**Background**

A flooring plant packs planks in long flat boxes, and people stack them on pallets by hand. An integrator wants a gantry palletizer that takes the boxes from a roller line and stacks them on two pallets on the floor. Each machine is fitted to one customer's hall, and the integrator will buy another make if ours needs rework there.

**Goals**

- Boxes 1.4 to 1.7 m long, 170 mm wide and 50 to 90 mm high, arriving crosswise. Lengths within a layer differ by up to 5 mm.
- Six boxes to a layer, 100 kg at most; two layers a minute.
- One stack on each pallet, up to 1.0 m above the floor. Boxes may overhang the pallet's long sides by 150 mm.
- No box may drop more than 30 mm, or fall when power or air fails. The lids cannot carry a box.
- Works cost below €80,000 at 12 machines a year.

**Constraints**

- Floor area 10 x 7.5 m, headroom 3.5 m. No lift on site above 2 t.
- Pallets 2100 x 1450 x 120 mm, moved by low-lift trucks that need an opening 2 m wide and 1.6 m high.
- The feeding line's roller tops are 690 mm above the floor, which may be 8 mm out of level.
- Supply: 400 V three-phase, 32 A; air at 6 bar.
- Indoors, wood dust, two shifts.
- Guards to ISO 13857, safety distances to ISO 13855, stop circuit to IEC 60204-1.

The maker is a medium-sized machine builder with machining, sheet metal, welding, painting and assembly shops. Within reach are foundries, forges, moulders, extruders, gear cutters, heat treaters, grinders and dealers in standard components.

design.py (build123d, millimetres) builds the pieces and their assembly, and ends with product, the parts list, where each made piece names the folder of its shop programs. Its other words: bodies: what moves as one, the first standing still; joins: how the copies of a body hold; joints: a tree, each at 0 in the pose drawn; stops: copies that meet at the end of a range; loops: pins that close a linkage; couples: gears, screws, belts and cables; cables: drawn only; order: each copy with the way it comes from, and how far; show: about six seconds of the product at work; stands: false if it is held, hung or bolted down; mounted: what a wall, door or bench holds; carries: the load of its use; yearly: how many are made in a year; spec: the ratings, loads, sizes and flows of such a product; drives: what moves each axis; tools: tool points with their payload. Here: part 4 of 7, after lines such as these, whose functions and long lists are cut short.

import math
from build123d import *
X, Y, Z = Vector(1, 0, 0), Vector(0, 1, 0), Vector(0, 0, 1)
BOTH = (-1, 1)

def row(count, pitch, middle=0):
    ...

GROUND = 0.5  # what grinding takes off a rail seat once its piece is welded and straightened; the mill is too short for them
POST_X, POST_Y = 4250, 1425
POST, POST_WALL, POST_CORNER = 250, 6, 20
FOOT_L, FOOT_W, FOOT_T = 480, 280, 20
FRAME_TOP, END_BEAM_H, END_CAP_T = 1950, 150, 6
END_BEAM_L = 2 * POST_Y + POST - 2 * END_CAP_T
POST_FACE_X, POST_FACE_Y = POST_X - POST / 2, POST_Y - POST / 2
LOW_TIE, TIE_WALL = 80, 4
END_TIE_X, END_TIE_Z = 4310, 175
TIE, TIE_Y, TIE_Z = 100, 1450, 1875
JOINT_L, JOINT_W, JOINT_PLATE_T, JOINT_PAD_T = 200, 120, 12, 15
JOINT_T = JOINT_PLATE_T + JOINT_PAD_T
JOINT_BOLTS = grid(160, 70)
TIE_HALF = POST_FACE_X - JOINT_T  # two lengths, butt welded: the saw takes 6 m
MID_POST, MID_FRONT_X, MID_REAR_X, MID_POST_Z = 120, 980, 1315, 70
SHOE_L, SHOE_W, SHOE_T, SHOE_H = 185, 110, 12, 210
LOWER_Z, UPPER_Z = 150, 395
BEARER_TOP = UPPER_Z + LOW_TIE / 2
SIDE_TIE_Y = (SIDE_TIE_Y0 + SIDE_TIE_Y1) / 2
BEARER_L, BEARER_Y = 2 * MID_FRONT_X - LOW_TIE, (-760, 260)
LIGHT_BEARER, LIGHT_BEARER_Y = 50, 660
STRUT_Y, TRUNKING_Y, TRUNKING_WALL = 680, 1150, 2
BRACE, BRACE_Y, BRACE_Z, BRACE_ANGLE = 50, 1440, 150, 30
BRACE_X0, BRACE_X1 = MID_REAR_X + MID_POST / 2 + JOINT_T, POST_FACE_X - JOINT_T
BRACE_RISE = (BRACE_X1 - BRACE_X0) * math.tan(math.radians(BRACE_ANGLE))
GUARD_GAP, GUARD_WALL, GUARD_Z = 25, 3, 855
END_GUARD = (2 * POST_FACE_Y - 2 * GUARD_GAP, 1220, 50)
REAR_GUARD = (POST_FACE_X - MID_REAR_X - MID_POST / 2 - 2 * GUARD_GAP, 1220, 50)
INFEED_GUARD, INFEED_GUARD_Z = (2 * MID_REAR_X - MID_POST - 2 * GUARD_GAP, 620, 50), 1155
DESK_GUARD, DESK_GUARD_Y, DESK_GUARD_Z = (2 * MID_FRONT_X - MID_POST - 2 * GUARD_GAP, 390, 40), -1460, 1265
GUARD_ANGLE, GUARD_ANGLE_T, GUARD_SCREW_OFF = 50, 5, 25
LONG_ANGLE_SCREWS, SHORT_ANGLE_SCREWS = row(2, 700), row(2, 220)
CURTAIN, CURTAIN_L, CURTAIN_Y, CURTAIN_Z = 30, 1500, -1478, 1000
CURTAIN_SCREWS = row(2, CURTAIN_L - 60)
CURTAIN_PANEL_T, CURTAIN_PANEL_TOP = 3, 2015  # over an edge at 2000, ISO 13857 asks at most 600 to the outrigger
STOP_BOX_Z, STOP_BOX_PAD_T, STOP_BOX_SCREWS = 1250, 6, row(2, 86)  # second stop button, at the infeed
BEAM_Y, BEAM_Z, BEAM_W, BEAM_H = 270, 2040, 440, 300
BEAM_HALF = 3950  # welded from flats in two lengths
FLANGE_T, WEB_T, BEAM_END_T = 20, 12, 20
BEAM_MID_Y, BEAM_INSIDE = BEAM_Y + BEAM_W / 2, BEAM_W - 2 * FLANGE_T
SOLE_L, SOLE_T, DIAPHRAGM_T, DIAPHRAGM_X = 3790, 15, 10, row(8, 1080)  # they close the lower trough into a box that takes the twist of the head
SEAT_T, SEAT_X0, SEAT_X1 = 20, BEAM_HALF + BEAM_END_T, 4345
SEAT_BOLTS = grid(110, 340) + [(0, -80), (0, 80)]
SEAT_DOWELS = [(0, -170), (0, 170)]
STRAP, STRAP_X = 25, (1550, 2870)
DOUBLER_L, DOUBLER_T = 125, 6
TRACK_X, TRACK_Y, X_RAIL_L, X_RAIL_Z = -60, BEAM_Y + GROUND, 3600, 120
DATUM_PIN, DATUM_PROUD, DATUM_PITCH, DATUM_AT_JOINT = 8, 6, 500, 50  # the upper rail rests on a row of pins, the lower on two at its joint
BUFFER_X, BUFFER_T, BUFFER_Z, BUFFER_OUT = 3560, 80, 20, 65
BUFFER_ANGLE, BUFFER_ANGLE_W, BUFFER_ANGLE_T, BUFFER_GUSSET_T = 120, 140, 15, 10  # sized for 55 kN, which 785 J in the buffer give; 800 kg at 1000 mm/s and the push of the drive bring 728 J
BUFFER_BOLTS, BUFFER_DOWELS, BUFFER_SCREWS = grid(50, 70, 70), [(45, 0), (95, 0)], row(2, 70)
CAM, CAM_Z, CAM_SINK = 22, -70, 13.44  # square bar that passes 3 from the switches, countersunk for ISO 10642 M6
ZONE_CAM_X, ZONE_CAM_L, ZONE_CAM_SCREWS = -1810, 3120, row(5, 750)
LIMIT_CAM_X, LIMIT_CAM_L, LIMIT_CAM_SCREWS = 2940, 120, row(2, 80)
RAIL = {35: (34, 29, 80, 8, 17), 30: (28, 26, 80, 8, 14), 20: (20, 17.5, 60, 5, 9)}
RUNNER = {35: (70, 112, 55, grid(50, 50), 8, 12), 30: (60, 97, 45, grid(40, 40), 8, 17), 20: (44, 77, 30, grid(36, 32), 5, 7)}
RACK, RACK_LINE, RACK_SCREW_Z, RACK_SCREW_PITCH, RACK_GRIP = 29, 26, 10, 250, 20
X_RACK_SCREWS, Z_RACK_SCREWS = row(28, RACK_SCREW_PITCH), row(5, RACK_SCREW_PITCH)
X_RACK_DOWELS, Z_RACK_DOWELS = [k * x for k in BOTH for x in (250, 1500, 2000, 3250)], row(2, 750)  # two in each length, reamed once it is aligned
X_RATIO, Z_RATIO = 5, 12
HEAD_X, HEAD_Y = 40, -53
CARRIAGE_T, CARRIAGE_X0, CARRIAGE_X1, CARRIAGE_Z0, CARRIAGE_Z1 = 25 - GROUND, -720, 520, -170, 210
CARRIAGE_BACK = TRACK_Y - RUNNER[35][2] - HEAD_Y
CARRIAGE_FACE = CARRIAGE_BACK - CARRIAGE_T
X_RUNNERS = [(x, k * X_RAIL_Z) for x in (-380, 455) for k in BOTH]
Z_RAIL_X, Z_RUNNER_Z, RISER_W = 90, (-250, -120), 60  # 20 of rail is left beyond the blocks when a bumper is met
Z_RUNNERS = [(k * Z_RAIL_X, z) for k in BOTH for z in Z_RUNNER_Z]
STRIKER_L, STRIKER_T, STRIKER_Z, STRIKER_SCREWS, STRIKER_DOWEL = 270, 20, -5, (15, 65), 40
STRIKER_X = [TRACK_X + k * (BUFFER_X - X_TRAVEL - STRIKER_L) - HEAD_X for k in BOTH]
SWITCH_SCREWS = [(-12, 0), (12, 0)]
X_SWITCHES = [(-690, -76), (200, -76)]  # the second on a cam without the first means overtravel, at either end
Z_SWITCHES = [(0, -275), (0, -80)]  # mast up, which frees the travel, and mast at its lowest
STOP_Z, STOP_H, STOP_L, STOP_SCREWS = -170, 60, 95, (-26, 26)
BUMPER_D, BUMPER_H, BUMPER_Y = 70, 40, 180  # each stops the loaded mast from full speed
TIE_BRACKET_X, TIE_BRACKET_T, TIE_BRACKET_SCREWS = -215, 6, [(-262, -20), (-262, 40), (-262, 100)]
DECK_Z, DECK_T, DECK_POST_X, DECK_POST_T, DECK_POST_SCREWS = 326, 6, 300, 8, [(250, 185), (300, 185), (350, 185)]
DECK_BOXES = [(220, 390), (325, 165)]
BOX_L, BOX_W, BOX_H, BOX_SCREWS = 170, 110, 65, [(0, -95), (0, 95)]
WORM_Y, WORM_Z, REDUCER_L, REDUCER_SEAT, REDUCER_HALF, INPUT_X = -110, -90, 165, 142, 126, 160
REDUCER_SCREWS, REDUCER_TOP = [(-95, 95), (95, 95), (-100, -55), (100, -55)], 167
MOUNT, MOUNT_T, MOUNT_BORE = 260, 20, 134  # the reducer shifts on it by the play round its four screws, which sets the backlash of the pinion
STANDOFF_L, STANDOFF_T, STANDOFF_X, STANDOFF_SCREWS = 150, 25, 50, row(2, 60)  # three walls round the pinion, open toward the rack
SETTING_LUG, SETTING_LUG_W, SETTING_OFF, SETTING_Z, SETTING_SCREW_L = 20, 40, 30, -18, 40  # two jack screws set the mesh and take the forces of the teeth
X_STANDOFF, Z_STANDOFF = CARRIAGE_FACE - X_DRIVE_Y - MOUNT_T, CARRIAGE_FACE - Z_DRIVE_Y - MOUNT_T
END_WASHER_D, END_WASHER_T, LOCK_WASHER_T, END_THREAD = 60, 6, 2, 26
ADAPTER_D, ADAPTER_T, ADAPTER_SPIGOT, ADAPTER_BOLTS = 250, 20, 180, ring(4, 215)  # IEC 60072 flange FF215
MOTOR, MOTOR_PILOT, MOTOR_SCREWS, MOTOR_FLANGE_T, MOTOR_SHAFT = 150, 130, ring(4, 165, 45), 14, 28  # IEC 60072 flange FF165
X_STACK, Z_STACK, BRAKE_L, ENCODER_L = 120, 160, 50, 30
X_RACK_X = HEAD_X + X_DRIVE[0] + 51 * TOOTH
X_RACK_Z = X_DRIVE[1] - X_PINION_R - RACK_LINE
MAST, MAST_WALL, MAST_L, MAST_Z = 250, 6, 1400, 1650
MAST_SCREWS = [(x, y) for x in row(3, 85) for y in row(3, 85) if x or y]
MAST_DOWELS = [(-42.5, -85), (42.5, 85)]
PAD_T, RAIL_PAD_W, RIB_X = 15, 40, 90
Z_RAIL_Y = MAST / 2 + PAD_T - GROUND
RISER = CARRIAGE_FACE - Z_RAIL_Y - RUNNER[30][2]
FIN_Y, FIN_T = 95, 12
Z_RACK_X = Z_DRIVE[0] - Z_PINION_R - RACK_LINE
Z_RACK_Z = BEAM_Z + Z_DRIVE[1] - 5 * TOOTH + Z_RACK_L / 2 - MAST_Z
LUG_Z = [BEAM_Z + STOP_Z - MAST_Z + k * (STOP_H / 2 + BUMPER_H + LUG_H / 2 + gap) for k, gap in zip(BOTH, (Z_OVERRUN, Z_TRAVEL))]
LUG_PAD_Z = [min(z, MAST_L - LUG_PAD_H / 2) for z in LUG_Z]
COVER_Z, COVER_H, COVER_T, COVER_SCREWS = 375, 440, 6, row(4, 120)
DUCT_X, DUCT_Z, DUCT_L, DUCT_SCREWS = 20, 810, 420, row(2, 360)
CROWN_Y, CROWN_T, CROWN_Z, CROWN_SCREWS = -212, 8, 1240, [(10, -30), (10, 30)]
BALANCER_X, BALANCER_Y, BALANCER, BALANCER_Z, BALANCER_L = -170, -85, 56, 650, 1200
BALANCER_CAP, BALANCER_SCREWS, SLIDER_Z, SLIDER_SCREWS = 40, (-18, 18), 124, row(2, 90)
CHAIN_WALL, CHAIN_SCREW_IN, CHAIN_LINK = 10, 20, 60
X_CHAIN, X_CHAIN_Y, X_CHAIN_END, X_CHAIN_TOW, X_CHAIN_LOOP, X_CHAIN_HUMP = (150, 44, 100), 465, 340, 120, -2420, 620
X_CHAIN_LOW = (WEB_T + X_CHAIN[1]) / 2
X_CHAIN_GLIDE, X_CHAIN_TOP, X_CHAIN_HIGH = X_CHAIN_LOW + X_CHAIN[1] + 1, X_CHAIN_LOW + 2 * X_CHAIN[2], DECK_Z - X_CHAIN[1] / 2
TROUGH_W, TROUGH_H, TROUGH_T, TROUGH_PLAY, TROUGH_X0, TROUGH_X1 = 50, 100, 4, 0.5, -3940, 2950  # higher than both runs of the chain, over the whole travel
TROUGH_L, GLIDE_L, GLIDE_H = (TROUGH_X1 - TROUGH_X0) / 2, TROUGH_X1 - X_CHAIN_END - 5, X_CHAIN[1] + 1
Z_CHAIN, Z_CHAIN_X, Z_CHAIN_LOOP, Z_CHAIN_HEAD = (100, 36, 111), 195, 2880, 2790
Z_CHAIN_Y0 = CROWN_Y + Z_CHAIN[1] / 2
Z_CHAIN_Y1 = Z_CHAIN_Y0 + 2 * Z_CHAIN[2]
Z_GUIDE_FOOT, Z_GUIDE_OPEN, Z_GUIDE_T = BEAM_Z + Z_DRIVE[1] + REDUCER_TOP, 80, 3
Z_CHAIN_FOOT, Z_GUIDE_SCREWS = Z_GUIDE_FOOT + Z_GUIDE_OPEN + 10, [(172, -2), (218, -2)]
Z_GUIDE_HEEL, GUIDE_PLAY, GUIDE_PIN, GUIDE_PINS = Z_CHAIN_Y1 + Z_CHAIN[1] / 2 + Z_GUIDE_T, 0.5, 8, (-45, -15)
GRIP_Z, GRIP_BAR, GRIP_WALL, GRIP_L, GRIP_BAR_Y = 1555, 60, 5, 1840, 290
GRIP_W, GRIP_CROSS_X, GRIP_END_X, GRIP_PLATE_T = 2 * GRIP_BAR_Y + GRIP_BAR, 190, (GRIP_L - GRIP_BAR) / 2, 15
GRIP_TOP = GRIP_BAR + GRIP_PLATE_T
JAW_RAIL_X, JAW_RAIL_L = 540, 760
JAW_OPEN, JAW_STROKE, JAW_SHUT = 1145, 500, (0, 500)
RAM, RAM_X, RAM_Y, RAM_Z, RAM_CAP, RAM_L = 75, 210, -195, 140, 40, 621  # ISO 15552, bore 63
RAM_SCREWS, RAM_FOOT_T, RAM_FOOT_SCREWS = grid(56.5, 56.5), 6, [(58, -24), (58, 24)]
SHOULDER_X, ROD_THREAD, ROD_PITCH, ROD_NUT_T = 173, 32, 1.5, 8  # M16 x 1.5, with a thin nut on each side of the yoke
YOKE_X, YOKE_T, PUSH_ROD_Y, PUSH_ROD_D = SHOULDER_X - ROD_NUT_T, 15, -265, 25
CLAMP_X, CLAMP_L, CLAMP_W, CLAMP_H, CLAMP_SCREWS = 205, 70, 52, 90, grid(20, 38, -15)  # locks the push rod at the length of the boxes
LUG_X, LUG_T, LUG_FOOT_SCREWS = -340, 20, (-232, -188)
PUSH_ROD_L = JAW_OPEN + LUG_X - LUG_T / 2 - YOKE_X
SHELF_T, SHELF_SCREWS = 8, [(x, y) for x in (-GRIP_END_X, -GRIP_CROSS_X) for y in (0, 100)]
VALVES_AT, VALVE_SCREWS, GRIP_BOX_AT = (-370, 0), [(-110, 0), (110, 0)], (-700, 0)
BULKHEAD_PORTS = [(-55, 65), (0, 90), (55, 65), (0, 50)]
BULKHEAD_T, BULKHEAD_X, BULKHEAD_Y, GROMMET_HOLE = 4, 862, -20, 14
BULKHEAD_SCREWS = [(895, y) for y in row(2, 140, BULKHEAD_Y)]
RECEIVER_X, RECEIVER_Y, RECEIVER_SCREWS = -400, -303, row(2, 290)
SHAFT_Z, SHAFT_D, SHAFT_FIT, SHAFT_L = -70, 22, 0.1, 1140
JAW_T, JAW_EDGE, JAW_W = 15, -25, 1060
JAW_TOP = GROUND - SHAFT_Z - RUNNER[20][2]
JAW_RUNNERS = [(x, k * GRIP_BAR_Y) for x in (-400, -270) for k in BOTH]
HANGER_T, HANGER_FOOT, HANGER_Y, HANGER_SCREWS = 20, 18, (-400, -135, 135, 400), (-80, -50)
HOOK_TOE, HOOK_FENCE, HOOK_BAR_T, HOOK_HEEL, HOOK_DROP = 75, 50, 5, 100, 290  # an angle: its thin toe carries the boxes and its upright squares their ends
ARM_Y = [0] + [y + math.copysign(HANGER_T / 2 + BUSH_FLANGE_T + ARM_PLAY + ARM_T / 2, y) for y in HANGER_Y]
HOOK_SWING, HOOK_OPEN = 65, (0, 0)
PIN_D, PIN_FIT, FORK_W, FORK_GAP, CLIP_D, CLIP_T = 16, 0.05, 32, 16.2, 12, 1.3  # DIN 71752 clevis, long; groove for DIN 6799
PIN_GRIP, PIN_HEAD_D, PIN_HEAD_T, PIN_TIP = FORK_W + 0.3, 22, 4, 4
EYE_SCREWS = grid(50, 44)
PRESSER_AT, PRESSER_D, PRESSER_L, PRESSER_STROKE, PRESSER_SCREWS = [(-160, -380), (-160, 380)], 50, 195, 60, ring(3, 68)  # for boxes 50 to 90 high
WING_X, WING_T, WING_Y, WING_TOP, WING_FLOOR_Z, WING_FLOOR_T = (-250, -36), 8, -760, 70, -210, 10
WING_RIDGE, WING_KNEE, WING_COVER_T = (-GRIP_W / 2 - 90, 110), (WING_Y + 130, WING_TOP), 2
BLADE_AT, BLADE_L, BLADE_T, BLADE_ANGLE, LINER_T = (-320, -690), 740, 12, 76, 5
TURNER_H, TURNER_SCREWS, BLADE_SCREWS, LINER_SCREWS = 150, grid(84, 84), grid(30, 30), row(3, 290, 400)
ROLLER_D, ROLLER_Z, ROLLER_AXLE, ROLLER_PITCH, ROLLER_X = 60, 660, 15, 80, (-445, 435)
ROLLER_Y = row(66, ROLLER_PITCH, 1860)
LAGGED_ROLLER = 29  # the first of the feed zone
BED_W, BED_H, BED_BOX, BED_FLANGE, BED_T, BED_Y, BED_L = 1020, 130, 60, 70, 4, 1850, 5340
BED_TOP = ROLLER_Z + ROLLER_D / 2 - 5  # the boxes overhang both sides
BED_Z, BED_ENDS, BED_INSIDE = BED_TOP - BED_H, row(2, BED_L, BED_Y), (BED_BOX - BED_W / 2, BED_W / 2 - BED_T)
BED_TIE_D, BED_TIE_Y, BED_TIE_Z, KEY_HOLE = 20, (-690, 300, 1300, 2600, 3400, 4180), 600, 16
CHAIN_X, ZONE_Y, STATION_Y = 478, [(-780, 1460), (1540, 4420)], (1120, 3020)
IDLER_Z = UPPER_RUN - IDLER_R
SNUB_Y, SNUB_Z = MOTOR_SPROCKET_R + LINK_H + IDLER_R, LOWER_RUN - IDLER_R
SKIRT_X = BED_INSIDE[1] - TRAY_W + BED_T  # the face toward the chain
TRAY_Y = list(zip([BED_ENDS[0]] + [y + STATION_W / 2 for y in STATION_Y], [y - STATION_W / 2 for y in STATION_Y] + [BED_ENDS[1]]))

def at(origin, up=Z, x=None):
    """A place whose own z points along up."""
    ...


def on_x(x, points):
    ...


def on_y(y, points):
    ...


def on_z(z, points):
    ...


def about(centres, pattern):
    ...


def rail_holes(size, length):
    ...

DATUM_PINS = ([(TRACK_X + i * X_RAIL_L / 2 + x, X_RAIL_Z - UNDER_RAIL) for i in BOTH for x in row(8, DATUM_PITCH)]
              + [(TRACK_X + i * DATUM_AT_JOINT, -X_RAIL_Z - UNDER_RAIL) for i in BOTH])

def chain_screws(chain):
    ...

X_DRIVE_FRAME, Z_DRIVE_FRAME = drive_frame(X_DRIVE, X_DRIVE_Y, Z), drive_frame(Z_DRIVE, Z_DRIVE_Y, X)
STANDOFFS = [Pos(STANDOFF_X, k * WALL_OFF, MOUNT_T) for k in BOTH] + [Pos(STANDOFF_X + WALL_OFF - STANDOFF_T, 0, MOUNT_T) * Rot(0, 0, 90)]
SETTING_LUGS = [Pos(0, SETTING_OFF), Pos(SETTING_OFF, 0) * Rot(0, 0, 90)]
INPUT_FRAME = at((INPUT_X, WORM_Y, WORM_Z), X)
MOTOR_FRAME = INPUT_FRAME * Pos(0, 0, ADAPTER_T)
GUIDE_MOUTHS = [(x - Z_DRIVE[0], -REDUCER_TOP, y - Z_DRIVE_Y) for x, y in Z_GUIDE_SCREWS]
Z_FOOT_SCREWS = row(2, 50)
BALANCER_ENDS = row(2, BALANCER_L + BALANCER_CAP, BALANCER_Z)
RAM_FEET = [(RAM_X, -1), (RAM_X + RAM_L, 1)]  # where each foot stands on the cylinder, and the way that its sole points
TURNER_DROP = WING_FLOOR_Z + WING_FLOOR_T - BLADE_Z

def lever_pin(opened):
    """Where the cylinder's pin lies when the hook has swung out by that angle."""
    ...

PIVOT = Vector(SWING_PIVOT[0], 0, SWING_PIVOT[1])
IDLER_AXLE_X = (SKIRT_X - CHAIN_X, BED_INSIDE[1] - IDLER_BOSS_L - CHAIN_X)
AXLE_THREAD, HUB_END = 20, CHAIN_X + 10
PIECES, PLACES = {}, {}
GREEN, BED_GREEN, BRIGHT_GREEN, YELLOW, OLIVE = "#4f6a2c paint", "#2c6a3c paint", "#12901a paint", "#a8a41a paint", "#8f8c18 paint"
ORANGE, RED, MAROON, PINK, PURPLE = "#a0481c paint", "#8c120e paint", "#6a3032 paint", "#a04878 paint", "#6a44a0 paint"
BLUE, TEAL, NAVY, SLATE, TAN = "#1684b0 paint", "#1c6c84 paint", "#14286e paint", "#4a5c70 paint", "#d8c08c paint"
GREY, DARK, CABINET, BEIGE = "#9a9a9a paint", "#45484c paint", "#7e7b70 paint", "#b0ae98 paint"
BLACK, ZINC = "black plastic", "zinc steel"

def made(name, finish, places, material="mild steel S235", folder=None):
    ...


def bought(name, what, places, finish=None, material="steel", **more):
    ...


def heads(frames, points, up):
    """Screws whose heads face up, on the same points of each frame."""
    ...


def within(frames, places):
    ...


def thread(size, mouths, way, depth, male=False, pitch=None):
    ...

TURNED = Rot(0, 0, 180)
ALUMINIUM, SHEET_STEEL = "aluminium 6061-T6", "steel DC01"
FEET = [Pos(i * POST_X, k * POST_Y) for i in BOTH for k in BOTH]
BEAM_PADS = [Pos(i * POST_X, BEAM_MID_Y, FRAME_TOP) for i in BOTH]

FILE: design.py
TIE_JOINTS = [at((i * POST_FACE_X, k * TIE_Y, TIE_Z), -i * X) for i in BOTH for k in BOTH]
BRACE_TOPS = [at((i * POST_FACE_X, BRACE_Y, BRACE_Z + BRACE_RISE), -i * X) for i in BOTH]
BRACE_FEET = [at((i * (MID_REAR_X + MID_POST / 2), BRACE_Y, BRACE_Z), i * X) for i in BOTH]
MID_POSTS = [(i * x, k * TIE_Y) for k, x in zip(BOTH, (MID_FRONT_X, MID_REAR_X)) for i in BOTH]
POST_JOINTS = [at((x, y, TIE_Z - TIE / 2), -Z) for x, y in MID_POSTS]
ON_PAD = [Pos(0, 0, JOINT_PAD_T)]
made("Foot plate", GREEN, FEET)
made("Front left post", GREEN, FEET[0:1])
made("Rear left post", GREEN, FEET[1:2])
made("Front right post", GREEN, FEET[2:3])
made("Rear right post", GREEN, FEET[3:4])
made("Foot gusset", GREEN, within(FEET, [Rot(0, 0, turn) * Pos(POST / 2, 0, FOOT_T) for turn in (0, 180)]))
made("End beam", GREEN, [Pos(i * POST_X, 0, FRAME_TOP - END_BEAM_H / 2) for i in BOTH])
made("End cap", GREEN, within(PLACES["End beam"], [at((0, k * END_BEAM_L / 2, 0), k * Y) for k in BOTH]))
made("End tie", GREEN, [Pos(i * END_TIE_X, 0, END_TIE_Z) for i in BOTH])
made("Beam pad", GREEN, BEAM_PADS)
made("Joint pad", GREEN, TIE_JOINTS + BRACE_TOPS + BRACE_FEET + POST_JOINTS)
made("Joint plate", GREEN, within(PLACES["Joint pad"], ON_PAD))
bought("Joint bolt", "ISO4017 M12x25", heads(PLACES["Joint pad"], on_z(JOINT_T, JOINT_BOLTS), Z))

# Ties and middle frame
SHOES = [Pos(x, y) * Rot(0, 0, turn) for (x, y), turn in zip(MID_POSTS, (180, 0, 90, 90))]
made("Long tie", GREEN, [Pos(i * TIE_HALF / 2, k * TIE_Y, TIE_Z) for k in BOTH for i in BOTH])
made("Curtain panel", GREEN, [at((-POST_FACE_X, -TIE_Y - TIE / 2 - CURTAIN_PANEL_T, TIE_Z), Y, -X), at((POST_FACE_X, -TIE_Y - TIE / 2, TIE_Z), -Y)])
made("Left middle post", GREEN, [Pos(*MID_POSTS[0])])
made("Right middle post", GREEN, [Pos(*MID_POSTS[1])])
made("Rear middle post", GREEN, [Pos(*MID_POSTS[2]) * TURNED, Pos(*MID_POSTS[3])])
made("Shoe plate", GREEN, SHOES)
made("Shoe upright", GREEN, within(SHOES, [Pos(MID_POST / 2, 0, SHOE_T)]))
made("Rear cross tie", GREEN, [Pos(0, TIE_Y, z) for z in (LOWER_Z, UPPER_Z)])
made("Lower side tie", GREEN, [Pos(i * MID_FRONT_X, SIDE_TIE_Y, LOWER_Z) for i in BOTH])
made("Upper side tie", GREEN, [Pos(i * MID_FRONT_X, SIDE_TIE_Y, UPPER_Z) * Rot(0, 0, 90) for i in BOTH])
made("Side strut", GREEN, [Pos(i * MID_FRONT_X, STRUT_Y, (LOWER_Z + UPPER_Z) / 2) for i in BOTH])
made("Bearer", GREEN, [Pos(0, y, UPPER_Z) for y in BEARER_Y])
made("Light bearer", GREEN, [Pos(0, LIGHT_BEARER_Y, BEARER_TOP - LIGHT_BEARER / 2)])
made("Trunking", TAN, [Pos(70, TRUNKING_Y, UPPER_Z - LOW_TIE / 2 - 25)])
BRACE_WAY = Vector(BRACE_X1 - BRACE_X0, 0, BRACE_RISE)
made("Brace", GREEN, [at((i * (BRACE_X0 + BRACE_X1) / 2, BRACE_Y, BRACE_Z + BRACE_RISE / 2), -i * Y, Vector(i * BRACE_WAY.X, 0, BRACE_WAY.Z)) for i in BOTH])

# Guards: each frame's z points into the cell
GUARD_IN = END_GUARD[2] / 2 + GUARD_SCREW_OFF
GUARDS = {"End": (END_GUARD, [at((i * (POST_X + GUARD_IN), 0, GUARD_Z), -i * X, -i * Y) for i in BOTH]),
          "Rear": (REAR_GUARD, [at((i * (POST_FACE_X - GUARD_GAP - REAR_GUARD[0] / 2), TIE_Y + GUARD_IN, GUARD_Z), -Y) for i in BOTH]),
          "Infeed": (INFEED_GUARD, [at((0, TIE_Y + GUARD_IN, INFEED_GUARD_Z), -Y)]),
          "Desk": (DESK_GUARD, [at((0, DESK_GUARD_Y, DESK_GUARD_Z), Y, -X)])}
STILES, ANGLES = {}, {}
for kind, ((wide, high, side), frames) in GUARDS.items():
    made(f"{kind} guard rail", YELLOW, within(frames, [Rot(0, 0, turn) * Pos(0, (high - side) / 2) for turn in (0, 180)]))
    bought(f"{kind} mesh", f"welded wire mesh 100 x 50 x 3, cut to {wide - 2 * side:g} x {high - 2 * side:g}", frames, YELLOW)
    STILES[kind] = within(frames, [Rot(0, 0, turn) * Pos(0, (wide - side) / 2) for turn in (90, 270)])
    ANGLES[kind] = within(frames, [at((k * (wide / 2 + GUARD_GAP), 0, side / 2), Z, k * Y) for k in BOTH])
made("Guard stile", YELLOW, STILES["End"] + STILES["Rear"])
made("Infeed guard stile", YELLOW, STILES["Infeed"])
made("Desk guard stile", YELLOW, STILES["Desk"])
made("Long guard angle", SLATE, ANGLES["End"] + ANGLES["Rear"])
made("Short guard angle", SLATE, ANGLES["Infeed"] + ANGLES["Desk"])
bought("Guard screw", "ISO4762 M6x12", [place for kind, xs in (("Long", LONG_ANGLE_SCREWS), ("Short", SHORT_ANGLE_SCREWS))
                                        for place in heads(PLACES[f"{kind} guard angle"], [(x, GUARD_ANGLE_T, GUARD_SCREW_OFF) for x in xs], Y)])
CURTAINS = [at((i * x, CURTAIN_Y, CURTAIN_Z), i * way * X, Z) for x, way in ((POST_FACE_X, -1), (MID_FRONT_X + MID_POST / 2, 1)) for i in BOTH]
bought("Light curtain", "safety light curtain type 4, 24 V 4 W, 1500 high, resolution 14, sender or receiver", CURTAINS, GREEN, "aluminium", grams=1400)
bought("Curtain screw", "ISO4762 M6x40", heads(CURTAINS, [(x, 0, CURTAIN) for x in CURTAIN_SCREWS], Z))
made("Stop box pad", GREEN, [at((-MID_REAR_X, TIE_Y + MID_POST / 2, STOP_BOX_Z), Y)])
STOP_BOX = PLACES["Stop box pad"][0] * Pos(0, 0, STOP_BOX_PAD_T)
bought("Stop box", "emergency stop enclosure with two-pole contact block, 24 V 2 A", [STOP_BOX], "#c8c818 plastic", "PC", grams=180, threads=thread(22, [(0, 0, 55)], -Z, 22, False, 1.5))
bought("Stop box screw", "ISO4762 M5x8", heads([STOP_BOX], [(0, y, 3) for y in STOP_BOX_SCREWS], Z))

# Main beam and track
BEAM, TRACK = Pos(0, BEAM_Y, BEAM_Z), Pos(0, TRACK_Y, BEAM_Z)
WEB = Pos(0, BEAM_MID_Y, BEAM_Z)
SEATS = [pad * Pos(0, 0, SEAT_T) * Rot(0, 0, turn) for pad, turn in zip(BEAM_PADS, (180, 0))]
made("Left front flange", GREEN, [BEAM])
made("Right front flange", GREEN, [BEAM])
made("Rear flange", GREEN, [BEAM * Pos(i * BEAM_HALF / 2, BEAM_W - FLANGE_T / 2) for i in BOTH])
made("Left web", GREEN, [WEB])
made("Right web", GREEN, [WEB])
made("Beam diaphragm", GREEN, [WEB * Pos(x, 0) for x in DIAPHRAGM_X])
made("Beam sole", GREEN, [WEB * Pos(i * SOLE_L / 2, 0, -BEAM_H / 2) for i in BOTH])
made("Beam end plate", GREEN, [WEB * Pos(i * (BEAM_HALF + BEAM_END_T / 2), 0) for i in BOTH])
made("Beam doubler", GREEN, [TRACK * at((i * (BEAM_HALF - DOUBLER_L / 2), 0, 0), -Y) for i in BOTH])
made("Beam seat", GREEN, SEATS)
made("Seat gusset", GREEN, within(SEATS, [Pos(SEAT_X0 - POST_X, 0, SEAT_T)]))
made("Chain strap", GREEN, [WEB * Pos(x, 0, (BEAM_H - STRAP) / 2) for x in STRAP_X])
bought("Seat bolt", "ISO4017 M20x45", heads(SEATS, on_z(SEAT_T, SEAT_BOLTS), Z))
bought("Seat dowel", "ISO2338 12x40", heads(SEATS, on_z(-SEAT_T, SEAT_DOWELS), Z))


def guide(name, size, length, rails, blocks, colour):
    """Profile rails with their screws, and the blocks that run on them."""
    _, _, _, screw, grip = RAIL[size]
    _, _, high, pattern, bolt, deep = RUNNER[size]
    bought(f"{name} rail", f"profile guide rail size {size} x {length}", rails, colour)
    bought(f"{name} block", f"recirculating ball runner block size {size}", blocks, DARK, threads=thread(bolt, on_z(high, pattern), -Z, deep))
    bought(f"{name} rail screw", f"ISO4762 M{screw}x{ {35: 30, 30: 25, 20: 16}[size]}", heads(rails, [(x, 0, grip) for x in rail_holes(size, length)], Z))


HEAD = Pos(HEAD_X, HEAD_Y, BEAM_Z)
guide("Travel", 35, X_RAIL_L,
      [TRACK * at((TRACK_X + i * X_RAIL_L / 2, 0, k * X_RAIL_Z), -Y) for i in BOTH for k in BOTH],
      [TRACK * at((HEAD_X + x, 0, z), -Y) for x, z in X_RUNNERS], OLIVE)
bought("Travel rack", "rack module 3, 29 x 29, hardened and ground, four lengths butted", [TRACK * Pos(X_RACK_X, 0, X_RACK_Z)], "blackened steel", "steel C45")
bought("Travel rack screw", "ISO4762 M8x35", heads(PLACES["Travel rack"], [(x, -RACK_GRIP, RACK_SCREW_Z) for x in X_RACK_SCREWS], -Y))
bought("Travel rack dowel", "ISO2338 8x40", heads(PLACES["Travel rack"], [(x, 40 - RACK, RACK_SCREW_Z) for x in X_RACK_DOWELS], -Y))
bought("Datum pin", "ISO2338 8x20", heads([TRACK], on_y(20 - DATUM_PROUD, DATUM_PINS), -Y))
made("Zone cam", RED, [TRACK * at((ZONE_CAM_X, 0, CAM_Z), -Y)])
made("Limit cam", RED, [TRACK * at((LIMIT_CAM_X, 0, CAM_Z), -Y)])
bought("Cam screw", "ISO10642 M6x35", [place for kind, xs in (("Zone", ZONE_CAM_SCREWS), ("Limit", LIMIT_CAM_SCREWS)) for place in heads(PLACES[f"{kind} cam"], [(x, 0, CAM) for x in xs], Z)])
BUFFER_SEATS = [TRACK * at((TRACK_X + i * (BUFFER_X + BUFFER_T), 0, BUFFER_Z), -Y, -i * Z) for i in BOTH]
made("Buffer bracket", TEAL, BUFFER_SEATS)
made("Buffer gusset", TEAL, within(BUFFER_SEATS, [Pos(k * (BUFFER_ANGLE_W / 2 - BUFFER_GUSSET_T), BUFFER_ANGLE_T, BUFFER_ANGLE_T) for k in BOTH]))
bought("Buffer", "cellular polyurethane buffer 120 x 90 x 80 for 850 J, steel faced", within(BUFFER_SEATS, [at((0, 0, BUFFER_OUT), -Y)]), "black rubber", "PU foam", grams=1300,
       threads=thread(10, [(x, 10, 0) for x in BUFFER_SCREWS], Z, 16))
bought("Buffer screw", "ISO4762 M10x30", heads(BUFFER_SEATS, [(x, BUFFER_ANGLE_T, BUFFER_OUT + 10) for x in BUFFER_SCREWS], Y))
bought("Buffer bolt", "ISO4762 M12x30", heads(BUFFER_SEATS, [(z, x, BUFFER_ANGLE_T) for x, z in BUFFER_BOLTS], Z))
bought("Buffer dowel", "ISO2338 12x30", heads(BUFFER_SEATS, [(z, x, BUFFER_ANGLE_T - 30) for x, z in BUFFER_DOWELS], Z))
TRAVEL_CHAIN, LIFT_CHAIN, CHAIN_GREY = "cable chain 150 x 44, bend radius 100", "cable chain 100 x 36, bend radius 110", "#3c4046 plastic"
CHAIN_BED = Pos(0, X_CHAIN_Y, BEAM_Z)
TROUGH_Y = X_CHAIN[0] / 2 + TROUGH_PLAY
made("Trough angle", GREEN, [CHAIN_BED * Pos(x, k * TROUGH_Y, WEB_T / 2) * Rot(0, 0, 90 - 90 * k) for x in row(2, TROUGH_L, TROUGH_X0 + TROUGH_L) for k in BOTH])
made("Glide bar", GREEN, [CHAIN_BED * Pos(TROUGH_X1 - GLIDE_L / 2, k * (TROUGH_Y - CHAIN_WALL / 2), WEB_T / 2) for k in BOTH])
bought("Travel chain foot", TRAVEL_CHAIN, [CHAIN_BED * Pos(X_CHAIN_END, 0, X_CHAIN_LOW)], CHAIN_GREY, "PA6-GF30")
bought("Travel chain bend", TRAVEL_CHAIN, [CHAIN_BED * Pos(X_CHAIN_LOOP, 0, X_CHAIN_LOW)], CHAIN_GREY, "PA6-GF30")
bought("Travel chain tow", TRAVEL_CHAIN, [CHAIN_BED * Pos(X_CHAIN_TOW, 0, X_CHAIN_HIGH)], CHAIN_GREY, "PA6-GF30",
       threads=thread(6, [(-CHAIN_SCREW_IN, y, X_CHAIN[1] / 2) for y in chain_screws(X_CHAIN)], -Z, X_CHAIN[1]))
bought("Chain foot screw", "ISO4762 M6x55", heads(PLACES["Travel chain foot"], [(-CHAIN_SCREW_IN, y, X_CHAIN[1] / 2) for y in chain_screws(X_CHAIN)], Z))
bought("Chain tow screw", "ISO4762 M6x20", heads(PLACES["Travel chain tow"], [(-CHAIN_SCREW_IN, y, X_CHAIN[1] / 2 + DECK_T) for y in chain_screws(X_CHAIN)], Z))

# Carriage
FACE, BACK = HEAD * Pos(0, CARRIAGE_FACE), HEAD * Pos(0, CARRIAGE_BACK)
made("Carriage plate", ORANGE, [FACE])
bought("Travel block screw", "ISO4762 M8x35", heads([FACE], on_y(0, about(X_RUNNERS, RUNNER[35][3])), -Y))
made("Block riser", ORANGE, [FACE * Pos(k * Z_RAIL_X, -RISER / 2, sum(Z_RUNNER_Z) / 2) for k in BOTH])
bought("Lift block screw", "ISO4762 M8x100", heads([BACK], on_y(0, about(Z_RUNNERS, RUNNER[30][3])), Y))
made("Striker", DARK, [BACK * at((x, 0, STRIKER_Z), Y, k * X) for k, x in zip(BOTH, STRIKER_X)])
bought("Striker screw", "ISO4762 M12x40", heads(PLACES["Striker"], [(x, 0, STRIKER_T) for x in STRIKER_SCREWS], Z))
bought("Striker dowel", "ISO2338 16x40", heads(PLACES["Striker"], [(STRIKER_DOWEL, 0, STRIKER_T - 40)], Z))

made("Stop block", ORANGE, [FACE * Pos(0, 0, STOP_Z)])
bought("Stop block screw", "ISO4762 M12x45", heads([BACK], [(x, 0, STOP_Z) for x in STOP_SCREWS], Y))
bought("Bumper", "rubber-metal bumper 70 x 40 with M10 stud", [HEAD * at((0, BUMPER_Y, STOP_Z + k * STOP_H / 2), k * Z) for k in BOTH], "black rubber", "rubber NR",
       threads=thread(10, [(0, 0, 0)], -Z, 14, True))
bought("Limit switch", "inductive block switch 24 V 0.3 W, flush type, range 6", heads([BACK], on_y(0, X_SWITCHES), Y) + heads([FACE], on_y(0, Z_SWITCHES), -Y), BLACK, "PBT-GF30", grams=60)
bought("Limit switch screw", "ISO4762 M4x30", heads(PLACES["Limit switch"], on_z(20, SWITCH_SCREWS), Z))
made("Balancer bracket", DARK, [FACE * Pos(TIE_BRACKET_X, 0)])
bought("Balancer bracket screw", "ISO4762 M10x25", heads([FACE], on_y(-TIE_BRACKET_T, TIE_BRACKET_SCREWS), -Y))
bought("Slider screw", "ISO4762 M8x16", heads([HEAD], [(TIE_BRACKET_X - TIE_BRACKET_T, BALANCER_Y, MAST_Z + SLIDER_Z - BEAM_Z + z) for z in SLIDER_SCREWS], -X))
made("Deck", "#dcdc28 paint", [HEAD * Pos(0, 0, DECK_Z)])
made("Deck post", OLIVE, [FACE * Pos(DECK_POST_X, 0)])
bought("Deck post screw", "ISO4762 M8x25", heads([FACE], on_y(-DECK_POST_T, DECK_POST_SCREWS), -Y))

# Drives
DRIVES = {"Travel": (HEAD * X_DRIVE_FRAME, X_RATIO, X_STACK, X_STANDOFF, "2.2 kW 400 V, 14 N m, 1500 rpm"),
          "Lift": (HEAD * Z_DRIVE_FRAME, Z_RATIO, Z_STACK, Z_STANDOFF, "3 kW 400 V, 19 N m, 1500 rpm")}
DRIVE_FRAMES = [drive[0] for drive in DRIVES.values()]
SHAFTS = within(DRIVE_FRAMES, [TURNED])
for (axis, (frame, ratio, stack, standoff, rating)), colour in zip(DRIVES.items(), (TEAL, RED)):
    reducer, motor = f"worm reducer size 110, ratio {ratio}, hollow output 40", f"AC servo motor {rating}, with 24 V 32 N m spring brake and multi-turn encoder"
    made(f"{axis} standoff", BRIGHT_GREEN, within([frame], STANDOFFS))
    bought(f"{axis} standoff screw", "ISO4762 M12x45", heads(PLACES[f"{axis} standoff"], [(x, 0, standoff + CARRIAGE_T) for x in STANDOFF_SCREWS], Z))
    bought(f"{axis} standoff dowel", "ISO2338 10x40", heads(PLACES[f"{axis} standoff"], [(0, 0, standoff - 17)], Z))
    bought(f"{axis} reducer", reducer, [frame], BRIGHT_GREEN, "aluminium", grams=22000,
           threads=thread(12, [(INPUT_FRAME * Pos(*point)).position for point in ADAPTER_BOLTS], -X, 15) + thread(8, GUIDE_MOUTHS, Y, 14))
    bought(f"{axis} worm wheel", reducer, [frame * TURNED], "steel", grams=9000)
    bought(f"{axis} worm", reducer, [frame * INPUT_FRAME], "steel", grams=3000)
    made(f"{axis} pinion", "steel", [frame * TURNED], "case-hardening steel 16MnCr5")
    made(f"{axis} motor adapter", colour, [frame * INPUT_FRAME], ALUMINIUM, "motor_adapter")
    bought(f"{axis} motor", motor, [frame * MOTOR_FRAME], DARK, "aluminium", grams=60 * stack)
    bought(f"{axis} rotor", motor, [frame * MOTOR_FRAME], "steel", grams=30 * stack)
    bought(f"{axis} brake", motor, [frame * MOTOR_FRAME * Pos(0, 0, stack)], DARK, grams=2600)
    bought(f"{axis} encoder", motor, [frame * MOTOR_FRAME * Pos(0, 0, stack + BRAKE_L)], DARK, "aluminium", grams=400)
made("Reducer mount", BRIGHT_GREEN, DRIVE_FRAMES)
made("Setting lug", BRIGHT_GREEN, within(DRIVE_FRAMES, SETTING_LUGS))
bought("Setting screw", "ISO4017 M10x40", heads(PLACES["Setting lug"], [(REDUCER_HALF + SETTING_SCREW_L, 0, SETTING_Z)], X))
bought("Setting nut", "ISO4032 M10", heads(PLACES["Setting lug"], [(MOUNT / 2 + SETTING_LUG, 0, SETTING_Z)], X))
bought("Reducer screw", "ISO4762 M12x160", heads(DRIVE_FRAMES, on_z(-REDUCER_SEAT, REDUCER_SCREWS), -Z))
bought("Pinion key", "parallel key DIN 6885 A 12 x 8 x 100", SHAFTS, "steel", "steel C45")
made("End washer", ZINC, within(SHAFTS, [Pos(0, 0, -REDUCER_L - END_WASHER_T)]))
bought("Lock washer", "wedge-locking washer pair M12", within(PLACES["End washer"], [Pos(0, 0, -LOCK_WASHER_T)]), ZINC)
bought("End screw", "ISO4762 M12x30", heads(PLACES["Lock washer"], [(0, 0, 0)], -Z))
bought("Adapter screw", "ISO4762 M12x35", heads(within(DRIVE_FRAMES, [INPUT_FRAME]), on_z(ADAPTER_T, ADAPTER_BOLTS), Z))
bought("Motor screw", "ISO4762 M10x35", heads(within(DRIVE_FRAMES, [MOTOR_FRAME]), on_z(MOTOR_FLANGE_T, MOTOR_SCREWS), Z))
AXIS = Pos(HEAD_X, HEAD_Y)
made("Chain guide", DARK, [AXIS * Pos(Z_CHAIN_X, Z_GUIDE_HEEL, Z_GUIDE_FOOT)])
bought("Guide screw", "ISO4762 M8x16", heads([AXIS], on_z(Z_GUIDE_FOOT + Z_GUIDE_T, Z_GUIDE_SCREWS), Z))
bought("Lift chain foot", LIFT_CHAIN, [AXIS * at((Z_CHAIN_X, Z_CHAIN_Y1, Z_CHAIN_FOOT), -Y, -Z)], CHAIN_GREY, "PA6-GF30")
bought("Lift chain bend", LIFT_CHAIN, [AXIS * Pos(Z_CHAIN_X, Z_CHAIN_Y0 + Z_CHAIN[2], Z_CHAIN_LOOP) * Rot(0, 0, 90)], CHAIN_GREY, "PA6-GF30")
bought("Lift chain head", LIFT_CHAIN, [AXIS * at((Z_CHAIN_X, Z_CHAIN_Y0, Z_CHAIN_HEAD), -Y, -Z)], CHAIN_GREY, "PA6-GF30",
       threads=thread(6, [(-CHAIN_SCREW_IN, y, Z_CHAIN[1] / 2) for y in chain_screws(Z_CHAIN)], -Z, Z_CHAIN[1]))
bought("Lift chain foot screw", "ISO4762 M6x16", heads(PLACES["Lift chain foot"], [(-CHAIN_SCREW_IN, y, 4 - Z_CHAIN[1] / 2) for y in Z_FOOT_SCREWS], Z))
bought("Lift chain foot nut", "ISO4032 M6", heads(PLACES["Lift chain foot"], [(-CHAIN_SCREW_IN, y, -Z_CHAIN[1] / 2 - Z_GUIDE_T) for y in Z_FOOT_SCREWS], -Z))
bought("Lift chain head screw", "ISO4762 M6x25", heads(PLACES["Lift chain head"], [(-CHAIN_SCREW_IN, y, Z_CHAIN[1] / 2 + CROWN_T) for y in chain_screws(Z_CHAIN)], Z))

# Mast
COLUMN = AXIS * Pos(0, 0, MAST_Z)
made("Mast", GREEN, [COLUMN])
made("Mast flange", GREEN, [COLUMN])
made("Rail pad", GREEN, [COLUMN * at((k * Z_RAIL_X, MAST / 2, MAST_L / 2), Y, Z) for k in BOTH])
made("Mast rib", GREEN, [COLUMN * at((k * RIB_X, -MAST / 2, MAST_L / 2), -Y, Z) for k in BOTH])
made("Rack fin", GREEN, [COLUMN * Pos(MAST / 2, FIN_Y, Z_RACK_Z)])
guide("Lift", 30, MAST_L, within(PLACES["Rail pad"], [Pos(0, 0, PAD_T - GROUND)]), [HEAD * at((x, Z_RAIL_Y, z), Y, Z) for x, z in Z_RUNNERS], "steel")
bought("Lift rack", "rack module 3, 29 x 29 x 1130, hardened and ground", [COLUMN * at((Z_RACK_X, FIN_Y + FIN_T, Z_RACK_Z), X, Z)], "blackened steel", "steel C45")
bought("Lift rack screw", "ISO4762 M8x30", heads(PLACES["Lift rack"], [(x, -RACK_GRIP, RACK_SCREW_Z) for x in Z_RACK_SCREWS], -Y))
bought("Lift rack dowel", "ISO2338 8x40", heads(PLACES["Lift rack"], [(x, 40 - RACK, RACK_SCREW_Z) for x in Z_RACK_DOWELS], -Y))
made("Lug pad", GREEN, [COLUMN * at((0, MAST / 2, z), Y) for z in LUG_PAD_Z])
made("Stop lug", GREEN, [COLUMN * at((0, MAST / 2 + PAD_T, z), Y) for z in LUG_Z])
made("Mast cover", ORANGE, [COLUMN * at((0, -MAST / 2 - PAD_T, COVER_Z), -Y)])
bought("Cover screw", "ISO4762 M6x20", heads(PLACES["Mast cover"], [(k * RIB_X, z, COVER_T) for k in BOTH for z in COVER_SCREWS], Z))
bought("Mast duct", "cable duct 46 x 25", [COLUMN * at((DUCT_X, -MAST / 2, DUCT_Z), -Y, Z)], "#14607c plastic", "PVC")
bought("Mast duct screw", "ISO4762 M5x10", heads(PLACES["Mast duct"], [(x, 0, 2) for x in DUCT_SCREWS], Z))
made("Crown block", ORANGE, [COLUMN * Pos(CROWN_SCREWS[0][0], CROWN_Y, CROWN_Z)])
made("Crown plate", ORANGE, [COLUMN * Pos(0, CROWN_Y, CROWN_Z)])
bought("Crown screw", "ISO4762 M6x110", heads(PLACES["Crown plate"], on_y(-CROWN_T, CROWN_SCREWS), -Y))
BALANCER_UNIT = "rodless air cylinder 50 x 1100, the counterbalance"
bought("Balancer barrel", BALANCER_UNIT, [COLUMN * Pos(BALANCER_X, BALANCER_Y, BALANCER_Z)], GREY, "aluminium", grams=5200)
bought("Balancer cap", BALANCER_UNIT, [COLUMN * Pos(BALANCER_X, BALANCER_Y, z) for z in BALANCER_ENDS], NAVY, "aluminium", grams=450)
bought("Balancer slider", BALANCER_UNIT, [COLUMN * Pos(BALANCER_X, BALANCER_Y, SLIDER_Z)], DARK, "aluminium", grams=1100,
       threads=thread(8, [(TIE_BRACKET_X - BALANCER_X, 0, z) for z in SLIDER_SCREWS], X, 13))
bought("Balancer screw", "ISO4762 M6x80", heads(PLACES["Balancer cap"], [(-BALANCER / 2, y, 0) for y in BALANCER_SCREWS], -X))

# Gripper frame; the right-hand or front unit comes first, and the other is the same turned about the mast
GRIP = AXIS * Pos(0, 0, GRIP_Z)
HALVES = [GRIP, GRIP * TURNED]
GRIP_DECK = GRIP * Pos(0, 0, GRIP_TOP)
made("Gripper beam", GREEN, within(HALVES, [Pos(0, -GRIP_BAR_Y, GRIP_BAR / 2)]))
made("Gripper cross bar", GREEN, within(HALVES, [Pos(x, 0, GRIP_BAR / 2) * Rot(0, 0, 90) for x in (GRIP_CROSS_X, GRIP_END_X)]))
made("Gripper centre plate", "#5c5c5c paint", [GRIP * Pos(0, 0, GRIP_BAR)])
made("Right end plate", GREEN, [HALVES[0] * Pos(GRIP_END_X, 0, GRIP_BAR)])
made("Left end plate", GREEN, [HALVES[1] * Pos(GRIP_END_X, 0, GRIP_BAR)])
bought("Mast screw", "ISO4762 M12x35", heads([GRIP], on_z(GRIP_BAR, MAST_SCREWS), -Z))
bought("Mast dowel", "ISO2338 12x30", heads([GRIP_DECK], on_z(-12, MAST_DOWELS), Z))
made("Outrigger side", MAROON, within(HALVES, [Pos(x, 0) for x in WING_X]))
made("Outrigger cap", "#9c1450 paint", within(HALVES, [Pos(sum(WING_X) / 2, WING_Y + 62, WING_TOP)]))
WING_SLOPE = Vector(0, *WING_RIDGE) - Vector(0, *WING_KNEE)
made("Outrigger cover", MAROON, within(HALVES, [at(Vector(sum(WING_X) / 2, *WING_KNEE) + WING_SLOPE / 2, X.cross(WING_SLOPE).normalized())]), SHEET_STEEL)
made("Outrigger floor", MAROON, within(HALVES, [Pos(*BLADE_AT, WING_FLOOR_Z)]))
TURNERS = within(PLACES["Outrigger floor"], [Pos(0, 0, WING_FLOOR_T)])
BLADES = within(TURNERS, [Rot(0, 0, BLADE_ANGLE) * Pos(0, 0, -TURNER_DROP)])
TURNER_UNIT = "tandem rotary air actuator size 50, 60 N m at 6 bar"
bought("Blade actuator", TURNER_UNIT, TURNERS, "#3c5058 paint", "aluminium", grams=4400, threads=thread(8, on_z(0, TURNER_SCREWS), Z, 16))
bought("Blade spindle", TURNER_UNIT, within(TURNERS, [Rot(0, 0, BLADE_ANGLE)]), "#8c5020 paint", grams=1800, threads=thread(8, on_z(-TURNER_DROP, BLADE_SCREWS), Z, 16))
bought("Actuator screw", "ISO4762 M8x25", heads(PLACES["Outrigger floor"], on_z(0, TURNER_SCREWS), -Z))
made("Blade", NAVY, BLADES, "structural steel S355")
bought("Blade screw", "ISO10642 M8x25", heads(BLADES, on_z(-BLADE_T, BLADE_SCREWS), -Z))
made("Blade liner", "white plastic", BLADES, "acetal (POM)")
bought("Liner screw", "ISO10642 M5x16", heads(BLADES, [(x, 0, LINER_T) for x in LINER_SCREWS], Z))

JAWS = [half * Pos(JAW_OPEN - shut, 0, SHAFT_Z) for half, shut in zip(HALVES, JAW_SHUT)]
JAW_FACES = within(JAWS, [Pos(0, 0, JAW_TOP)])
RAMS = within(HALVES, [Pos(RAM_X, RAM_Y, RAM_Z)])
YOKES = [half * Pos(YOKE_X - shut, RAM_Y, RAM_Z) for half, shut in zip(HALVES, JAW_SHUT)]
guide("Jaw", 20, JAW_RAIL_L, within(HALVES, [at((JAW_RAIL_X, k * GRIP_BAR_Y, GROUND), -Z) for k in BOTH]), heads(JAWS, on_z(GROUND - SHAFT_Z, JAW_RUNNERS), -Z), "steel")
RAM_UNIT = "air cylinder ISO 15552, 63 x 500, with position transmitter"
bought("Jaw cylinder", RAM_UNIT, RAMS, "#c4c4c8 paint", "aluminium", grams=2200)
bought("Jaw cylinder cap", RAM_UNIT, within(RAMS, [Location(), Pos(RAM_L, 0) * TURNED]), "#14487c paint", "aluminium", grams=450, threads=thread(8, on_x(0, RAM_SCREWS), X, 17))
bought("Jaw piston rod", RAM_UNIT, within(YOKES, [Pos(ROD_NUT_T, 0)]), "chrome", grams=1700, threads=thread(16, [(0, 0, 0)], -X, ROD_THREAD, True, ROD_PITCH))
made("Cylinder foot", OLIVE, within(HALVES, [Pos(x, RAM_Y, GRIP_TOP) * Rot(0, 0, 90 - 90 * k) for x, k in RAM_FEET]))
bought("Cylinder screw", "ISO4762 M8x20", heads(PLACES["Cylinder foot"], on_x(RAM_FOOT_T, about([(0, RAM_Z - GRIP_TOP)], RAM_SCREWS)), X))
bought("Cylinder foot screw", "ISO4762 M8x20", heads(PLACES["Cylinder foot"], on_z(RAM_FOOT_T, RAM_FOOT_SCREWS), Z))
made("Rod yoke", PURPLE, YOKES, "structural steel S355")
bought("Rod nut", "ISO4035 M16x1.5", heads(YOKES, [(ROD_NUT_T, 0, 0), (-YOKE_T, 0, 0)], -X))
made("Push rod", "chrome", within(YOKES, [Pos(PUSH_ROD_L / 2, PUSH_ROD_Y - RAM_Y)]), "steel C45")
bought("Rod clamp", "clamping unit for a rod of 25, shut by spring, holds 5 kN", within(HALVES, [Pos(CLAMP_X, PUSH_ROD_Y, GRIP_TOP)]), GREY, "aluminium", grams=1200)
bought("Rod clamp screw", "ISO4762 M6x100", heads(PLACES["Rod clamp"], on_z(CLAMP_H, CLAMP_SCREWS), Z))
bought("Yoke screw", "ISO4762 M12x40", heads(PLACES["Push rod"], [(-PUSH_ROD_L / 2 - YOKE_T, 0, 0)], -X))
bought("Push rod screw", "ISO4762 M12x45", heads(PLACES["Push rod"], [(PUSH_ROD_L / 2 + LUG_T, 0, 0)], X))
made("Valve shelf", "#c8c428 paint", [GRIP_DECK], ALUMINIUM)
SHELF = GRIP_DECK * Pos(0, 0, SHELF_T)
bought("Shelf screw", "ISO4762 M6x16", heads([SHELF], on_z(0, SHELF_SCREWS), Z))
bought("Valve terminal", "valve terminal 24 V 12 W with bus node and inlet check valve: 2 x 5/3 closed, regulated to 1.5 bar for closing the jaws, 6 x 5/2 bistable, two of them regulated to 1.5 bar, 2 x 3/2", [SHELF * Pos(*VALVES_AT)], "#b4b028 plastic", "aluminium", grams=2200)
bought("Junction box", "junction box IP65 with 24 V remote I/O", within(PLACES["Deck"], [Pos(x, y, DECK_T) for x, y in DECK_BOXES]) + [SHELF * Pos(*GRIP_BOX_AT)], "#b8a888 plastic", "PC", grams=600)
bought("Box screw", "ISO4762 M5x10", heads(PLACES["Junction box"], on_z(3, BOX_SCREWS), Z) + heads(PLACES["Valve terminal"], on_z(3, VALVE_SCREWS), Z))
made("Hose bulkhead", "#101c8c paint", [GRIP_DECK * Pos(BULKHEAD_X, BULKHEAD_Y)])
bought("Grommet", "rubber grommet for a hole of 14, bore 8", heads(PLACES["Hose bulkhead"], on_x(0, BULKHEAD_PORTS), -X), "black rubber", "rubber NBR")
bought("Bulkhead screw", "ISO4762 M6x16", heads([GRIP_DECK], on_z(BULKHEAD_T, BULKHEAD_SCREWS), Z))
bought("Air receiver", "air receiver 0.5 l, 16 bar, with relieving regulator at 5 bar", [GRIP * Pos(RECEIVER_X, RECEIVER_Y, GRIP_BAR)], "#a00c90 paint", grams=900)
bought("Receiver screw", "ISO4762 M5x10", heads(PLACES["Air receiver"], [(x, 0, 3) for x in RECEIVER_SCREWS], Z))

# Jaws and hooks
HOOKS = [jaw * Rot(0, -opened, 0) for jaw, opened in zip(JAWS, HOOK_OPEN)]
SWINGS = [Rot(0, -math.degrees(math.atan2((lever_pin(a) - PIVOT).Z, (lever_pin(a) - PIVOT).X)), 0) for a in HOOK_OPEN]
BARRELS = [jaw * Pos(PIVOT) * swing for jaw, swing in zip(JAWS, SWINGS)]
CLEVISES = [jaw * Pos(lever_pin(a)) * swing for jaw, a, swing in zip(JAWS, HOOK_OPEN, SWINGS)]
made("Jaw plate", BLUE, JAW_FACES, ALUMINIUM)
bought("Jaw block screw", "ISO4762 M5x20", heads(JAW_FACES, on_z(-JAW_T, about(JAW_RUNNERS, RUNNER[20][3])), -Z))
made("Jaw lug", TAN, within(JAW_FACES, [Pos(LUG_X, 0)]), ALUMINIUM)
bought("Jaw lug screw", "ISO4762 M10x35", heads(JAW_FACES, [(LUG_X, y, -JAW_T) for y in LUG_FOOT_SCREWS], -Z))
made("Hook hanger", "#9c5a18 paint", within(JAWS, [Pos(0, y) for y in HANGER_Y]), ALUMINIUM)
bought("Hanger screw", "ISO4762 M8x30", heads(PLACES["Hook hanger"], [(x, 0, JAW_TOP + HANGER_FOOT) for x in HANGER_SCREWS], Z))
made("Hook bush", "bronze", within(JAWS, [at((0, y + math.copysign(HANGER_T / 2, y), 0), Y * math.copysign(1, y)) for y in HANGER_Y]), "phosphor bronze")
made("Hook shaft", "#e0cc90 plated", HOOKS, "steel C45")
made("Hook arm", "#a8802c paint", within(HOOKS, [Pos(0, y) for y in ARM_Y]))
made("Hook bar", "#c0a040 paint", within(HOOKS, [Pos(-HOOK_HEEL, 0, -HOOK_DROP) * Rot(0, 0, 90)]))
bought("Arm set screw", "ISO4026 M6x16", heads(PLACES["Hook arm"], [((SHAFT_D - SHAFT_FIT) / 2 + 16, 0, 0)], X))
bought("Cylinder eye", "clevis foot for ISO 21287 cylinders", within(JAWS, [Pos(PIVOT)]), GREY, grams=700)
bought("Eye screw", "ISO4762 M8x25", heads(JAW_FACES, on_z(-JAW_T - 10, about([(PIVOT.X, 0)], EYE_SCREWS)), -Z))
SWING_UNIT = "compact air cylinder ISO 21287, 100 x 90, with end lock for 5.4 kN, piloted check valves, rear fork, rod clevis and reed switches"
bought("Hook cylinder", SWING_UNIT, BARRELS, "#c4c4c8 paint", "aluminium", grams=3600)
bought("Hook piston rod", SWING_UNIT, CLEVISES, "chrome", grams=1300)
PINS = within(BARRELS + CLEVISES, [at((0, FORK_W / 2, 0), Y)])
made("Clevis pin", "steel", PINS, "alloy steel 42CrMo4")
bought("Pin clip", "DIN6799 12", within(PINS, [Pos(0, 0, -PIN_GRIP - CLIP_T - 0.05)]))
PRESSERS, PRESSER_UNIT = within(JAW_FACES, [Pos(*point) for point in PRESSER_AT]), "flanged air cylinder 40 x 60, spring return, with rubber pad"
bought("Presser cylinder", PRESSER_UNIT, PRESSERS, NAVY, "aluminium", grams=650)
bought("Presser pad", PRESSER_UNIT, PRESSERS, "black rubber", grams=250)
bought("Presser screw", "ISO4762 M5x20", heads(PRESSERS, on_z(8, PRESSER_SCREWS), Z))

# Conveyor
ROLLERS = [Pos(0, y, ROLLER_Z) for y in ROLLER_Y]
ROLLER_UNIT = "conveyor roller 60 x 880 on sealed ball bearings, sprocket 08B-9, axle tapped M8"
made("Left bed side", "#24466e paint", [Pos(-BED_W / 2, BED_Y, BED_TOP)])
made("Right bed side", BED_GREEN, [Pos(BED_W / 2, BED_Y, BED_TOP)])
for name, (y, _) in zip(("Front", "Middle", "Rear"), TRAY_Y):
    made(f"{name} chain tray", BED_GREEN, [Pos(SKIRT_X - BED_T, y, BED_Z)])
made("Tray cap", BED_GREEN, [at(((BED_W - BED_FLANGE) / 2, y, BED_Z + BED_H / 2), k * Y) for k, y in zip(BOTH, BED_ENDS)])
made("Splice bar", PINK, [Pos(BED_W / 2, 0, BED_Z)])
made("Tail bar", NAVY, [Pos(BED_W / 2, 0, BED_Z)])


def end_screws(bars, middle):
    """Through both sides into the ends of each bar: first the left row, then the right."""
    return [bar * at((x + i * BED_T - middle, 0, 0), i * X) for i, x in zip(BOTH, BED_INSIDE) for bar in bars]


made("Bed tie", ZINC, [Pos(sum(BED_INSIDE) / 2, y, BED_TIE_Z) for y in BED_TIE_Y])
bought("Bed tie screw", "ISO4762 M8x20", end_screws(PLACES["Bed tie"], sum(BED_INSIDE) / 2))
bought("Roller axle", ROLLER_UNIT, ROLLERS, ZINC, grams=1300, threads=[t for x, way in zip(BED_INSIDE, (X, -X)) for t in thread(8, [(x, 0, 0)], way, AXLE_THREAD)])
bought("Roller", ROLLER_UNIT, [place for k, place in enumerate(ROLLERS) if k != LAGGED_ROLLER], "#a09a96 paint", grams=2200)
bought("Lagged roller", ROLLER_UNIT, [ROLLERS[LAGGED_ROLLER]], "#80400e rubber", grams=2200)
bought("Axle screw", "ISO4762 M8x20", end_screws(ROLLERS, 0))
bought("Layer chain", "roller chain 08B-1, 386 links", [Pos(CHAIN_X, STATION_Y[0])], "blackened steel", grams=3400)
bought("Feed chain", "roller chain 08B-1, 486 links", [Pos(CHAIN_X, STATION_Y[1])], "blackened steel", grams=4300)
END_IDLERS = [Pos(CHAIN_X, y, IDLER_Z) for ends in ZONE_Y for y in ends]
SNUBS = [Pos(CHAIN_X, y + k * SNUB_Y, SNUB_Z) for y in STATION_Y for k in BOTH]
IDLER_UNIT = "idler sprocket 08B-16 on a sealed ball bearing, with sleeve"
made("Idler boss", BED_GREEN, within(END_IDLERS, [Pos(BED_INSIDE[1] - CHAIN_X, 0)]))
bought("Idler axle", IDLER_UNIT, END_IDLERS + SNUBS, ZINC)
bought("Idler", IDLER_UNIT, END_IDLERS + SNUBS, "blackened steel")
bought("Idler screw", "ISO4762 M12x50", heads(END_IDLERS, [(IDLER_AXLE_X[0] - BED_T, 0, 0)], -X))
bought("Snub screw", "ISO4762 M12x45", heads(SNUBS, [(IDLER_AXLE_X[1], 0, 0)], X))
